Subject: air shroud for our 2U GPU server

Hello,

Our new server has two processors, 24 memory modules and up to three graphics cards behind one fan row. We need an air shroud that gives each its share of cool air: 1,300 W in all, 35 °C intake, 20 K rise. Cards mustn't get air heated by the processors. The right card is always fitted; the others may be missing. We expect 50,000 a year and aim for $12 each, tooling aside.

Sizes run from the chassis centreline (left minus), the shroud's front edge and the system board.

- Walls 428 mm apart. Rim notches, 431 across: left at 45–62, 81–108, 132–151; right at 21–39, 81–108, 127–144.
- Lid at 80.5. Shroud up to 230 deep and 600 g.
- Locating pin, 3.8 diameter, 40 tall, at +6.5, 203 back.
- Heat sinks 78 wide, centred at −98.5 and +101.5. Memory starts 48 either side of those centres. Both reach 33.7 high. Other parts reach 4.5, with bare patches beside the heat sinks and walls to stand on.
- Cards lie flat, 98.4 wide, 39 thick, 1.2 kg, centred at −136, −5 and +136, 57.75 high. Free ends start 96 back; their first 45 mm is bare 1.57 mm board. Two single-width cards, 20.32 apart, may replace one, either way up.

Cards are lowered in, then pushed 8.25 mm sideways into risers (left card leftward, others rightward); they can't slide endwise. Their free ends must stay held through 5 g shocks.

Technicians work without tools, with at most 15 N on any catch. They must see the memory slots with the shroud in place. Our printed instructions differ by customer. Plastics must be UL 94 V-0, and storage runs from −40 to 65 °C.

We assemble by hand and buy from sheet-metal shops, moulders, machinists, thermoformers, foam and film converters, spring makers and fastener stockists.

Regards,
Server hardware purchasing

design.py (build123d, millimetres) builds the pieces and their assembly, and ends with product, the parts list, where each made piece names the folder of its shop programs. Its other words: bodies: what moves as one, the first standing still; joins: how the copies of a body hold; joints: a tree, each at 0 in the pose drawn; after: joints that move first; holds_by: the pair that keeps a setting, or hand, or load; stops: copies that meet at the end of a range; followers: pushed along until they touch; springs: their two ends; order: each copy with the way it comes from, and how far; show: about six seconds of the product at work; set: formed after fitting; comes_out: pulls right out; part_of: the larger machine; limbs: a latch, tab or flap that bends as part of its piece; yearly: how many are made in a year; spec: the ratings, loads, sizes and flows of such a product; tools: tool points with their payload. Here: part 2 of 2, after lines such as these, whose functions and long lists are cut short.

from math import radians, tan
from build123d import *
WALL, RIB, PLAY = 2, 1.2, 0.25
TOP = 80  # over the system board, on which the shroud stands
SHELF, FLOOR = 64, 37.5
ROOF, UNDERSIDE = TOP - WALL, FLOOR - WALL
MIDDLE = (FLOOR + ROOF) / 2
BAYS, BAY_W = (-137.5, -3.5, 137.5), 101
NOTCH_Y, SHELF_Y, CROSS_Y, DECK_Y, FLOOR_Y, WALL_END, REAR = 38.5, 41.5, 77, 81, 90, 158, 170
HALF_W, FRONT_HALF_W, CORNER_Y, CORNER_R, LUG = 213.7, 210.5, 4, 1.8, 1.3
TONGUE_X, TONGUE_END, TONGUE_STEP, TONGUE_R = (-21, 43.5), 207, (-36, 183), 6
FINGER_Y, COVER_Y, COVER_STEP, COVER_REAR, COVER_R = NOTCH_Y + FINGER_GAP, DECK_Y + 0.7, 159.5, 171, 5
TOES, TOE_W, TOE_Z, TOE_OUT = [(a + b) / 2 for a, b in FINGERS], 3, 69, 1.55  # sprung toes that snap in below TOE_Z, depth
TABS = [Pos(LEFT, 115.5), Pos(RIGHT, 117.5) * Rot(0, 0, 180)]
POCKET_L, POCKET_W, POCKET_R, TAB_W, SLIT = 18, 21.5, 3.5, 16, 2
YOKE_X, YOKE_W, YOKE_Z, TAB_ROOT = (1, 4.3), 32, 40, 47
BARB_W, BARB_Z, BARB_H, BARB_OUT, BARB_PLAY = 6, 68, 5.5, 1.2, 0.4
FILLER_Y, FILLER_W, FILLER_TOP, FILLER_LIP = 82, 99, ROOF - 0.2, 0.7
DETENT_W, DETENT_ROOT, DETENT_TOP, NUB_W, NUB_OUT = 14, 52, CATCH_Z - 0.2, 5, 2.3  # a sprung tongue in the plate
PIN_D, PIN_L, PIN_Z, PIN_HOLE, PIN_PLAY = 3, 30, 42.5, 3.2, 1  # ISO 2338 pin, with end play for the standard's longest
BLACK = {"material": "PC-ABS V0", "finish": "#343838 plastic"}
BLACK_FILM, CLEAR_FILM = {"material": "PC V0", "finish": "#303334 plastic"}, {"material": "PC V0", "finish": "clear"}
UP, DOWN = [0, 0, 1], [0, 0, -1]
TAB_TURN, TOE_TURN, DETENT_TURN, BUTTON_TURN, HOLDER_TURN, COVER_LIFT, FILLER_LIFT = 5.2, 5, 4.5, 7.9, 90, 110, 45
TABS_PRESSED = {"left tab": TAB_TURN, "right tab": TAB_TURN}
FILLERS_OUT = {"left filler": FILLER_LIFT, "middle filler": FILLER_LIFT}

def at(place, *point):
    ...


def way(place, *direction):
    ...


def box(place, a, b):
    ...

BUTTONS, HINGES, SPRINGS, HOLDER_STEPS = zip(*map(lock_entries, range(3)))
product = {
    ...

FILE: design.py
    "pieces": {
        "Base": {"folder": "base", **BLACK, "set": True},  # two posts are staked
        "Cover": {"folder": "cover", **BLACK},
        "Filler": {"folder": "filler", **BLACK},
        "Card guide": {"folder": "card_guide", **BLACK},
        "Twin lock": {"folder": "twin_lock", **BLACK, "set": True},  # four tenons are staked
        "Single lock": {"folder": "single_lock", **BLACK},
        "Card holder": {"folder": "card_holder", **BLACK},
        "Holder spring": {"folder": "holder_spring", "material": "stainless spring steel 301", "finish": "stainless steel"},
        "Pivot pin": {"bought": f"ISO2338 {PIN_D}x{PIN_L}"},
        "Window strip": {"folder": "window_strip", **CLEAR_FILM},
        "Splitter": {"folder": "splitter", **CLEAR_FILM},
        "T patch": {"folder": "t_patch", **BLACK_FILM},
        "L patch": {"folder": "l_patch", **BLACK_FILM},
        "Floor patch": {"folder": "floor_patch", **BLACK_FILM}},
    "bodies": {"base": ["Base-1"], "cover": ["Cover-1", "T patch-1", "L patch-1"],
               "left filler": ["Filler-1"], "middle filler": ["Filler-2"],
               **{hinge["moves"]: [f"Card holder-{n}"] for n, hinge in enumerate(HINGES, 1)}},
    # The films' adhesive, which leaves the windows clear, is not drawn
    "joins": [["Window strip-1", "Base-1", "glue"], ["T patch-1", "Cover-1", "glue"], ["L patch-1", "Cover-1", "glue"],
              *[[f"{film}-{n}", "Base-1", "glue"] for film in ("Floor patch", "Splitter") for n in (1, 2, 3)],
              *[[f"Card guide-{n}", "Base-1", "snap"] for n in (1, 2, 3)],
              ["Base-1", "Single lock-1", "stake"], ["Twin lock-1", "Base-1", "stake"]],
    "limbs": [*({"name": name, "of": "Cover-1", "range": [0, TAB_TURN], "at": at(place, sum(YOKE_X) / 2, 0, TAB_ROOT), "axis": way(place, 0, 1, 0),
                 "box": box(place, (-2 * BARB_OUT, -(TAB_W + SLIT) / 2, TAB_ROOT), (POCKET_L - 2, (TAB_W + SLIT) / 2, TOP))}
                for name, place in zip(TABS_PRESSED, TABS)),
              *({"name": f"toe {n}", "of": "Cover-1", "range": [0, TOE_TURN], "at": [x, FINGER_Y + RIB / 2, ROOF], "axis": [1, 0, 0],
                 "box": [[x - (TOE_W + SLIT) / 2, NOTCH_Y - 1, SHELF], [x + (TOE_W + SLIT) / 2, SHELF_Y, ROOF - 0.05]]}
                for n, x in enumerate(TOES, 1)),
              *({"name": f"detent {n}", "of": f"Filler-{n}", "range": [0, DETENT_TURN], "at": [x, FILLER_Y + WALL / 2, DETENT_ROOT], "axis": [-1, 0, 0],
                 "box": [[-(DETENT_W + RIB) / 2, -NUB_OUT - 1, DETENT_ROOT], [(DETENT_W + RIB) / 2, 2 * WALL, DETENT_TOP + RIB / 2]]}
                for n, x in enumerate(BAYS[:2], 1)),
              *BUTTONS],
    "followers": [{"joint": limb, "between": [limb, "Base-1"], "toward": -1} for limb in ("toe 1", "toe 2", "toe 3", "toe 4", "detent 1", "detent 2")],
    "joints": [{"name": "cover", "type": "slide", "on": "base", "moves": "cover", "at": [0, TABS[0].position.Y, ROOF], "axis": UP,
                "range": [0, COVER_LIFT], "comes_out": True, "after": TABS_PRESSED, "holds_by": "hand"},  # once its barbs are free
               *({"name": name, "type": "slide", "on": "base", "moves": name, "at": [x, FILLER_Y, MIDDLE], "axis": UP,
                  "range": [0, FILLER_LIFT], "comes_out": True, "after": {"cover": COVER_LIFT}, "holds_by": "hand"}  # once past its detent
                 for name, x in zip(FILLERS_OUT, BAYS)),
               *HINGES],
    "stops": [*({"joint": hinge["name"], "at": HOLDER_TURN, "between": hinge["holds_by"]} for hinge in HINGES),
              *({"joint": tab, "at": TAB_TURN, "between": [tab, "Base-1"]} for tab in TABS_PRESSED),
              *({"joint": button["name"], "at": BUTTON_TURN, "between": [button["name"], "Base-1"]} for button in BUTTONS)],
    "springs": SPRINGS,
    # Each lock is built and tried by itself; the base goes upside down onto the twin lock, which lies in the staking nest
    "order": [{"put": ["Twin lock-1"]}, *HOLDER_STEPS[0], *HOLDER_STEPS[1],
              {"put": ["Base-1"], "from": DOWN, "travel": 55},
              {"put": [f"Splitter-{n}" for n in (1, 2, 3)], "from": DOWN, "travel": 35},
              {"put": ["Window strip-1", *(f"Floor patch-{n}" for n in (1, 2, 3))], "from": UP, "travel": 50},
              {"put": [f"Card guide-{n}" for n in (1, 2, 3)], "from": UP, "travel": 50},
              {"group": "single", "steps": [{"put": ["Single lock-1"]}, *HOLDER_STEPS[2]]},
              {"put": ["@single"], "from": UP, "travel": 50},
              {"put": ["Filler-1", "Filler-2"], "from": UP, "travel": 50},
              {"group": "cover", "steps": [{"put": ["Cover-1"]}, {"put": ["T patch-1", "L patch-1"], "from": UP, "travel": 10}]},
              {"put": ["@cover"], "from": UP, "travel": 45}],
    "show": [{"move": TABS_PRESSED, "seconds": 0.7},
             {"move": {"cover": COVER_LIFT}, "seconds": 1.6},
             {"move": {**FILLERS_OUT, **dict.fromkeys(TABS_PRESSED, 0)}, "seconds": 1.4},
             {"move": {button["name"]: BUTTON_TURN for button in BUTTONS}, "seconds": 0.6},
             {"move": {hinge["name"]: HOLDER_TURN for hinge in HINGES}, "seconds": 1.2},
             {"move": {button["name"]: 0 for button in BUTTONS}, "seconds": 0.5}],

    "spec": {"size": [2 * (HALF_W + LUG), TONGUE_END, TOP], "grams": 500, "celsius": [-40, 65],
             "loads": [{"on": copy, "newtons": 15, "way": DOWN} for copy in ("Card guide-3", "Card holder-3")],  # a quarter of a 1.2 kg card at 5 g
             "swap": {"pull": UP, "grip": "Base-1", "tools": False},  # it has no latch: the server's lid keeps it down, and it lifts out after the cards
             "air": {"in": [0, -1, 0], "watts": 1300, "rise": 20, "m_s": 3}},  # the server's heat and its fans' air
}
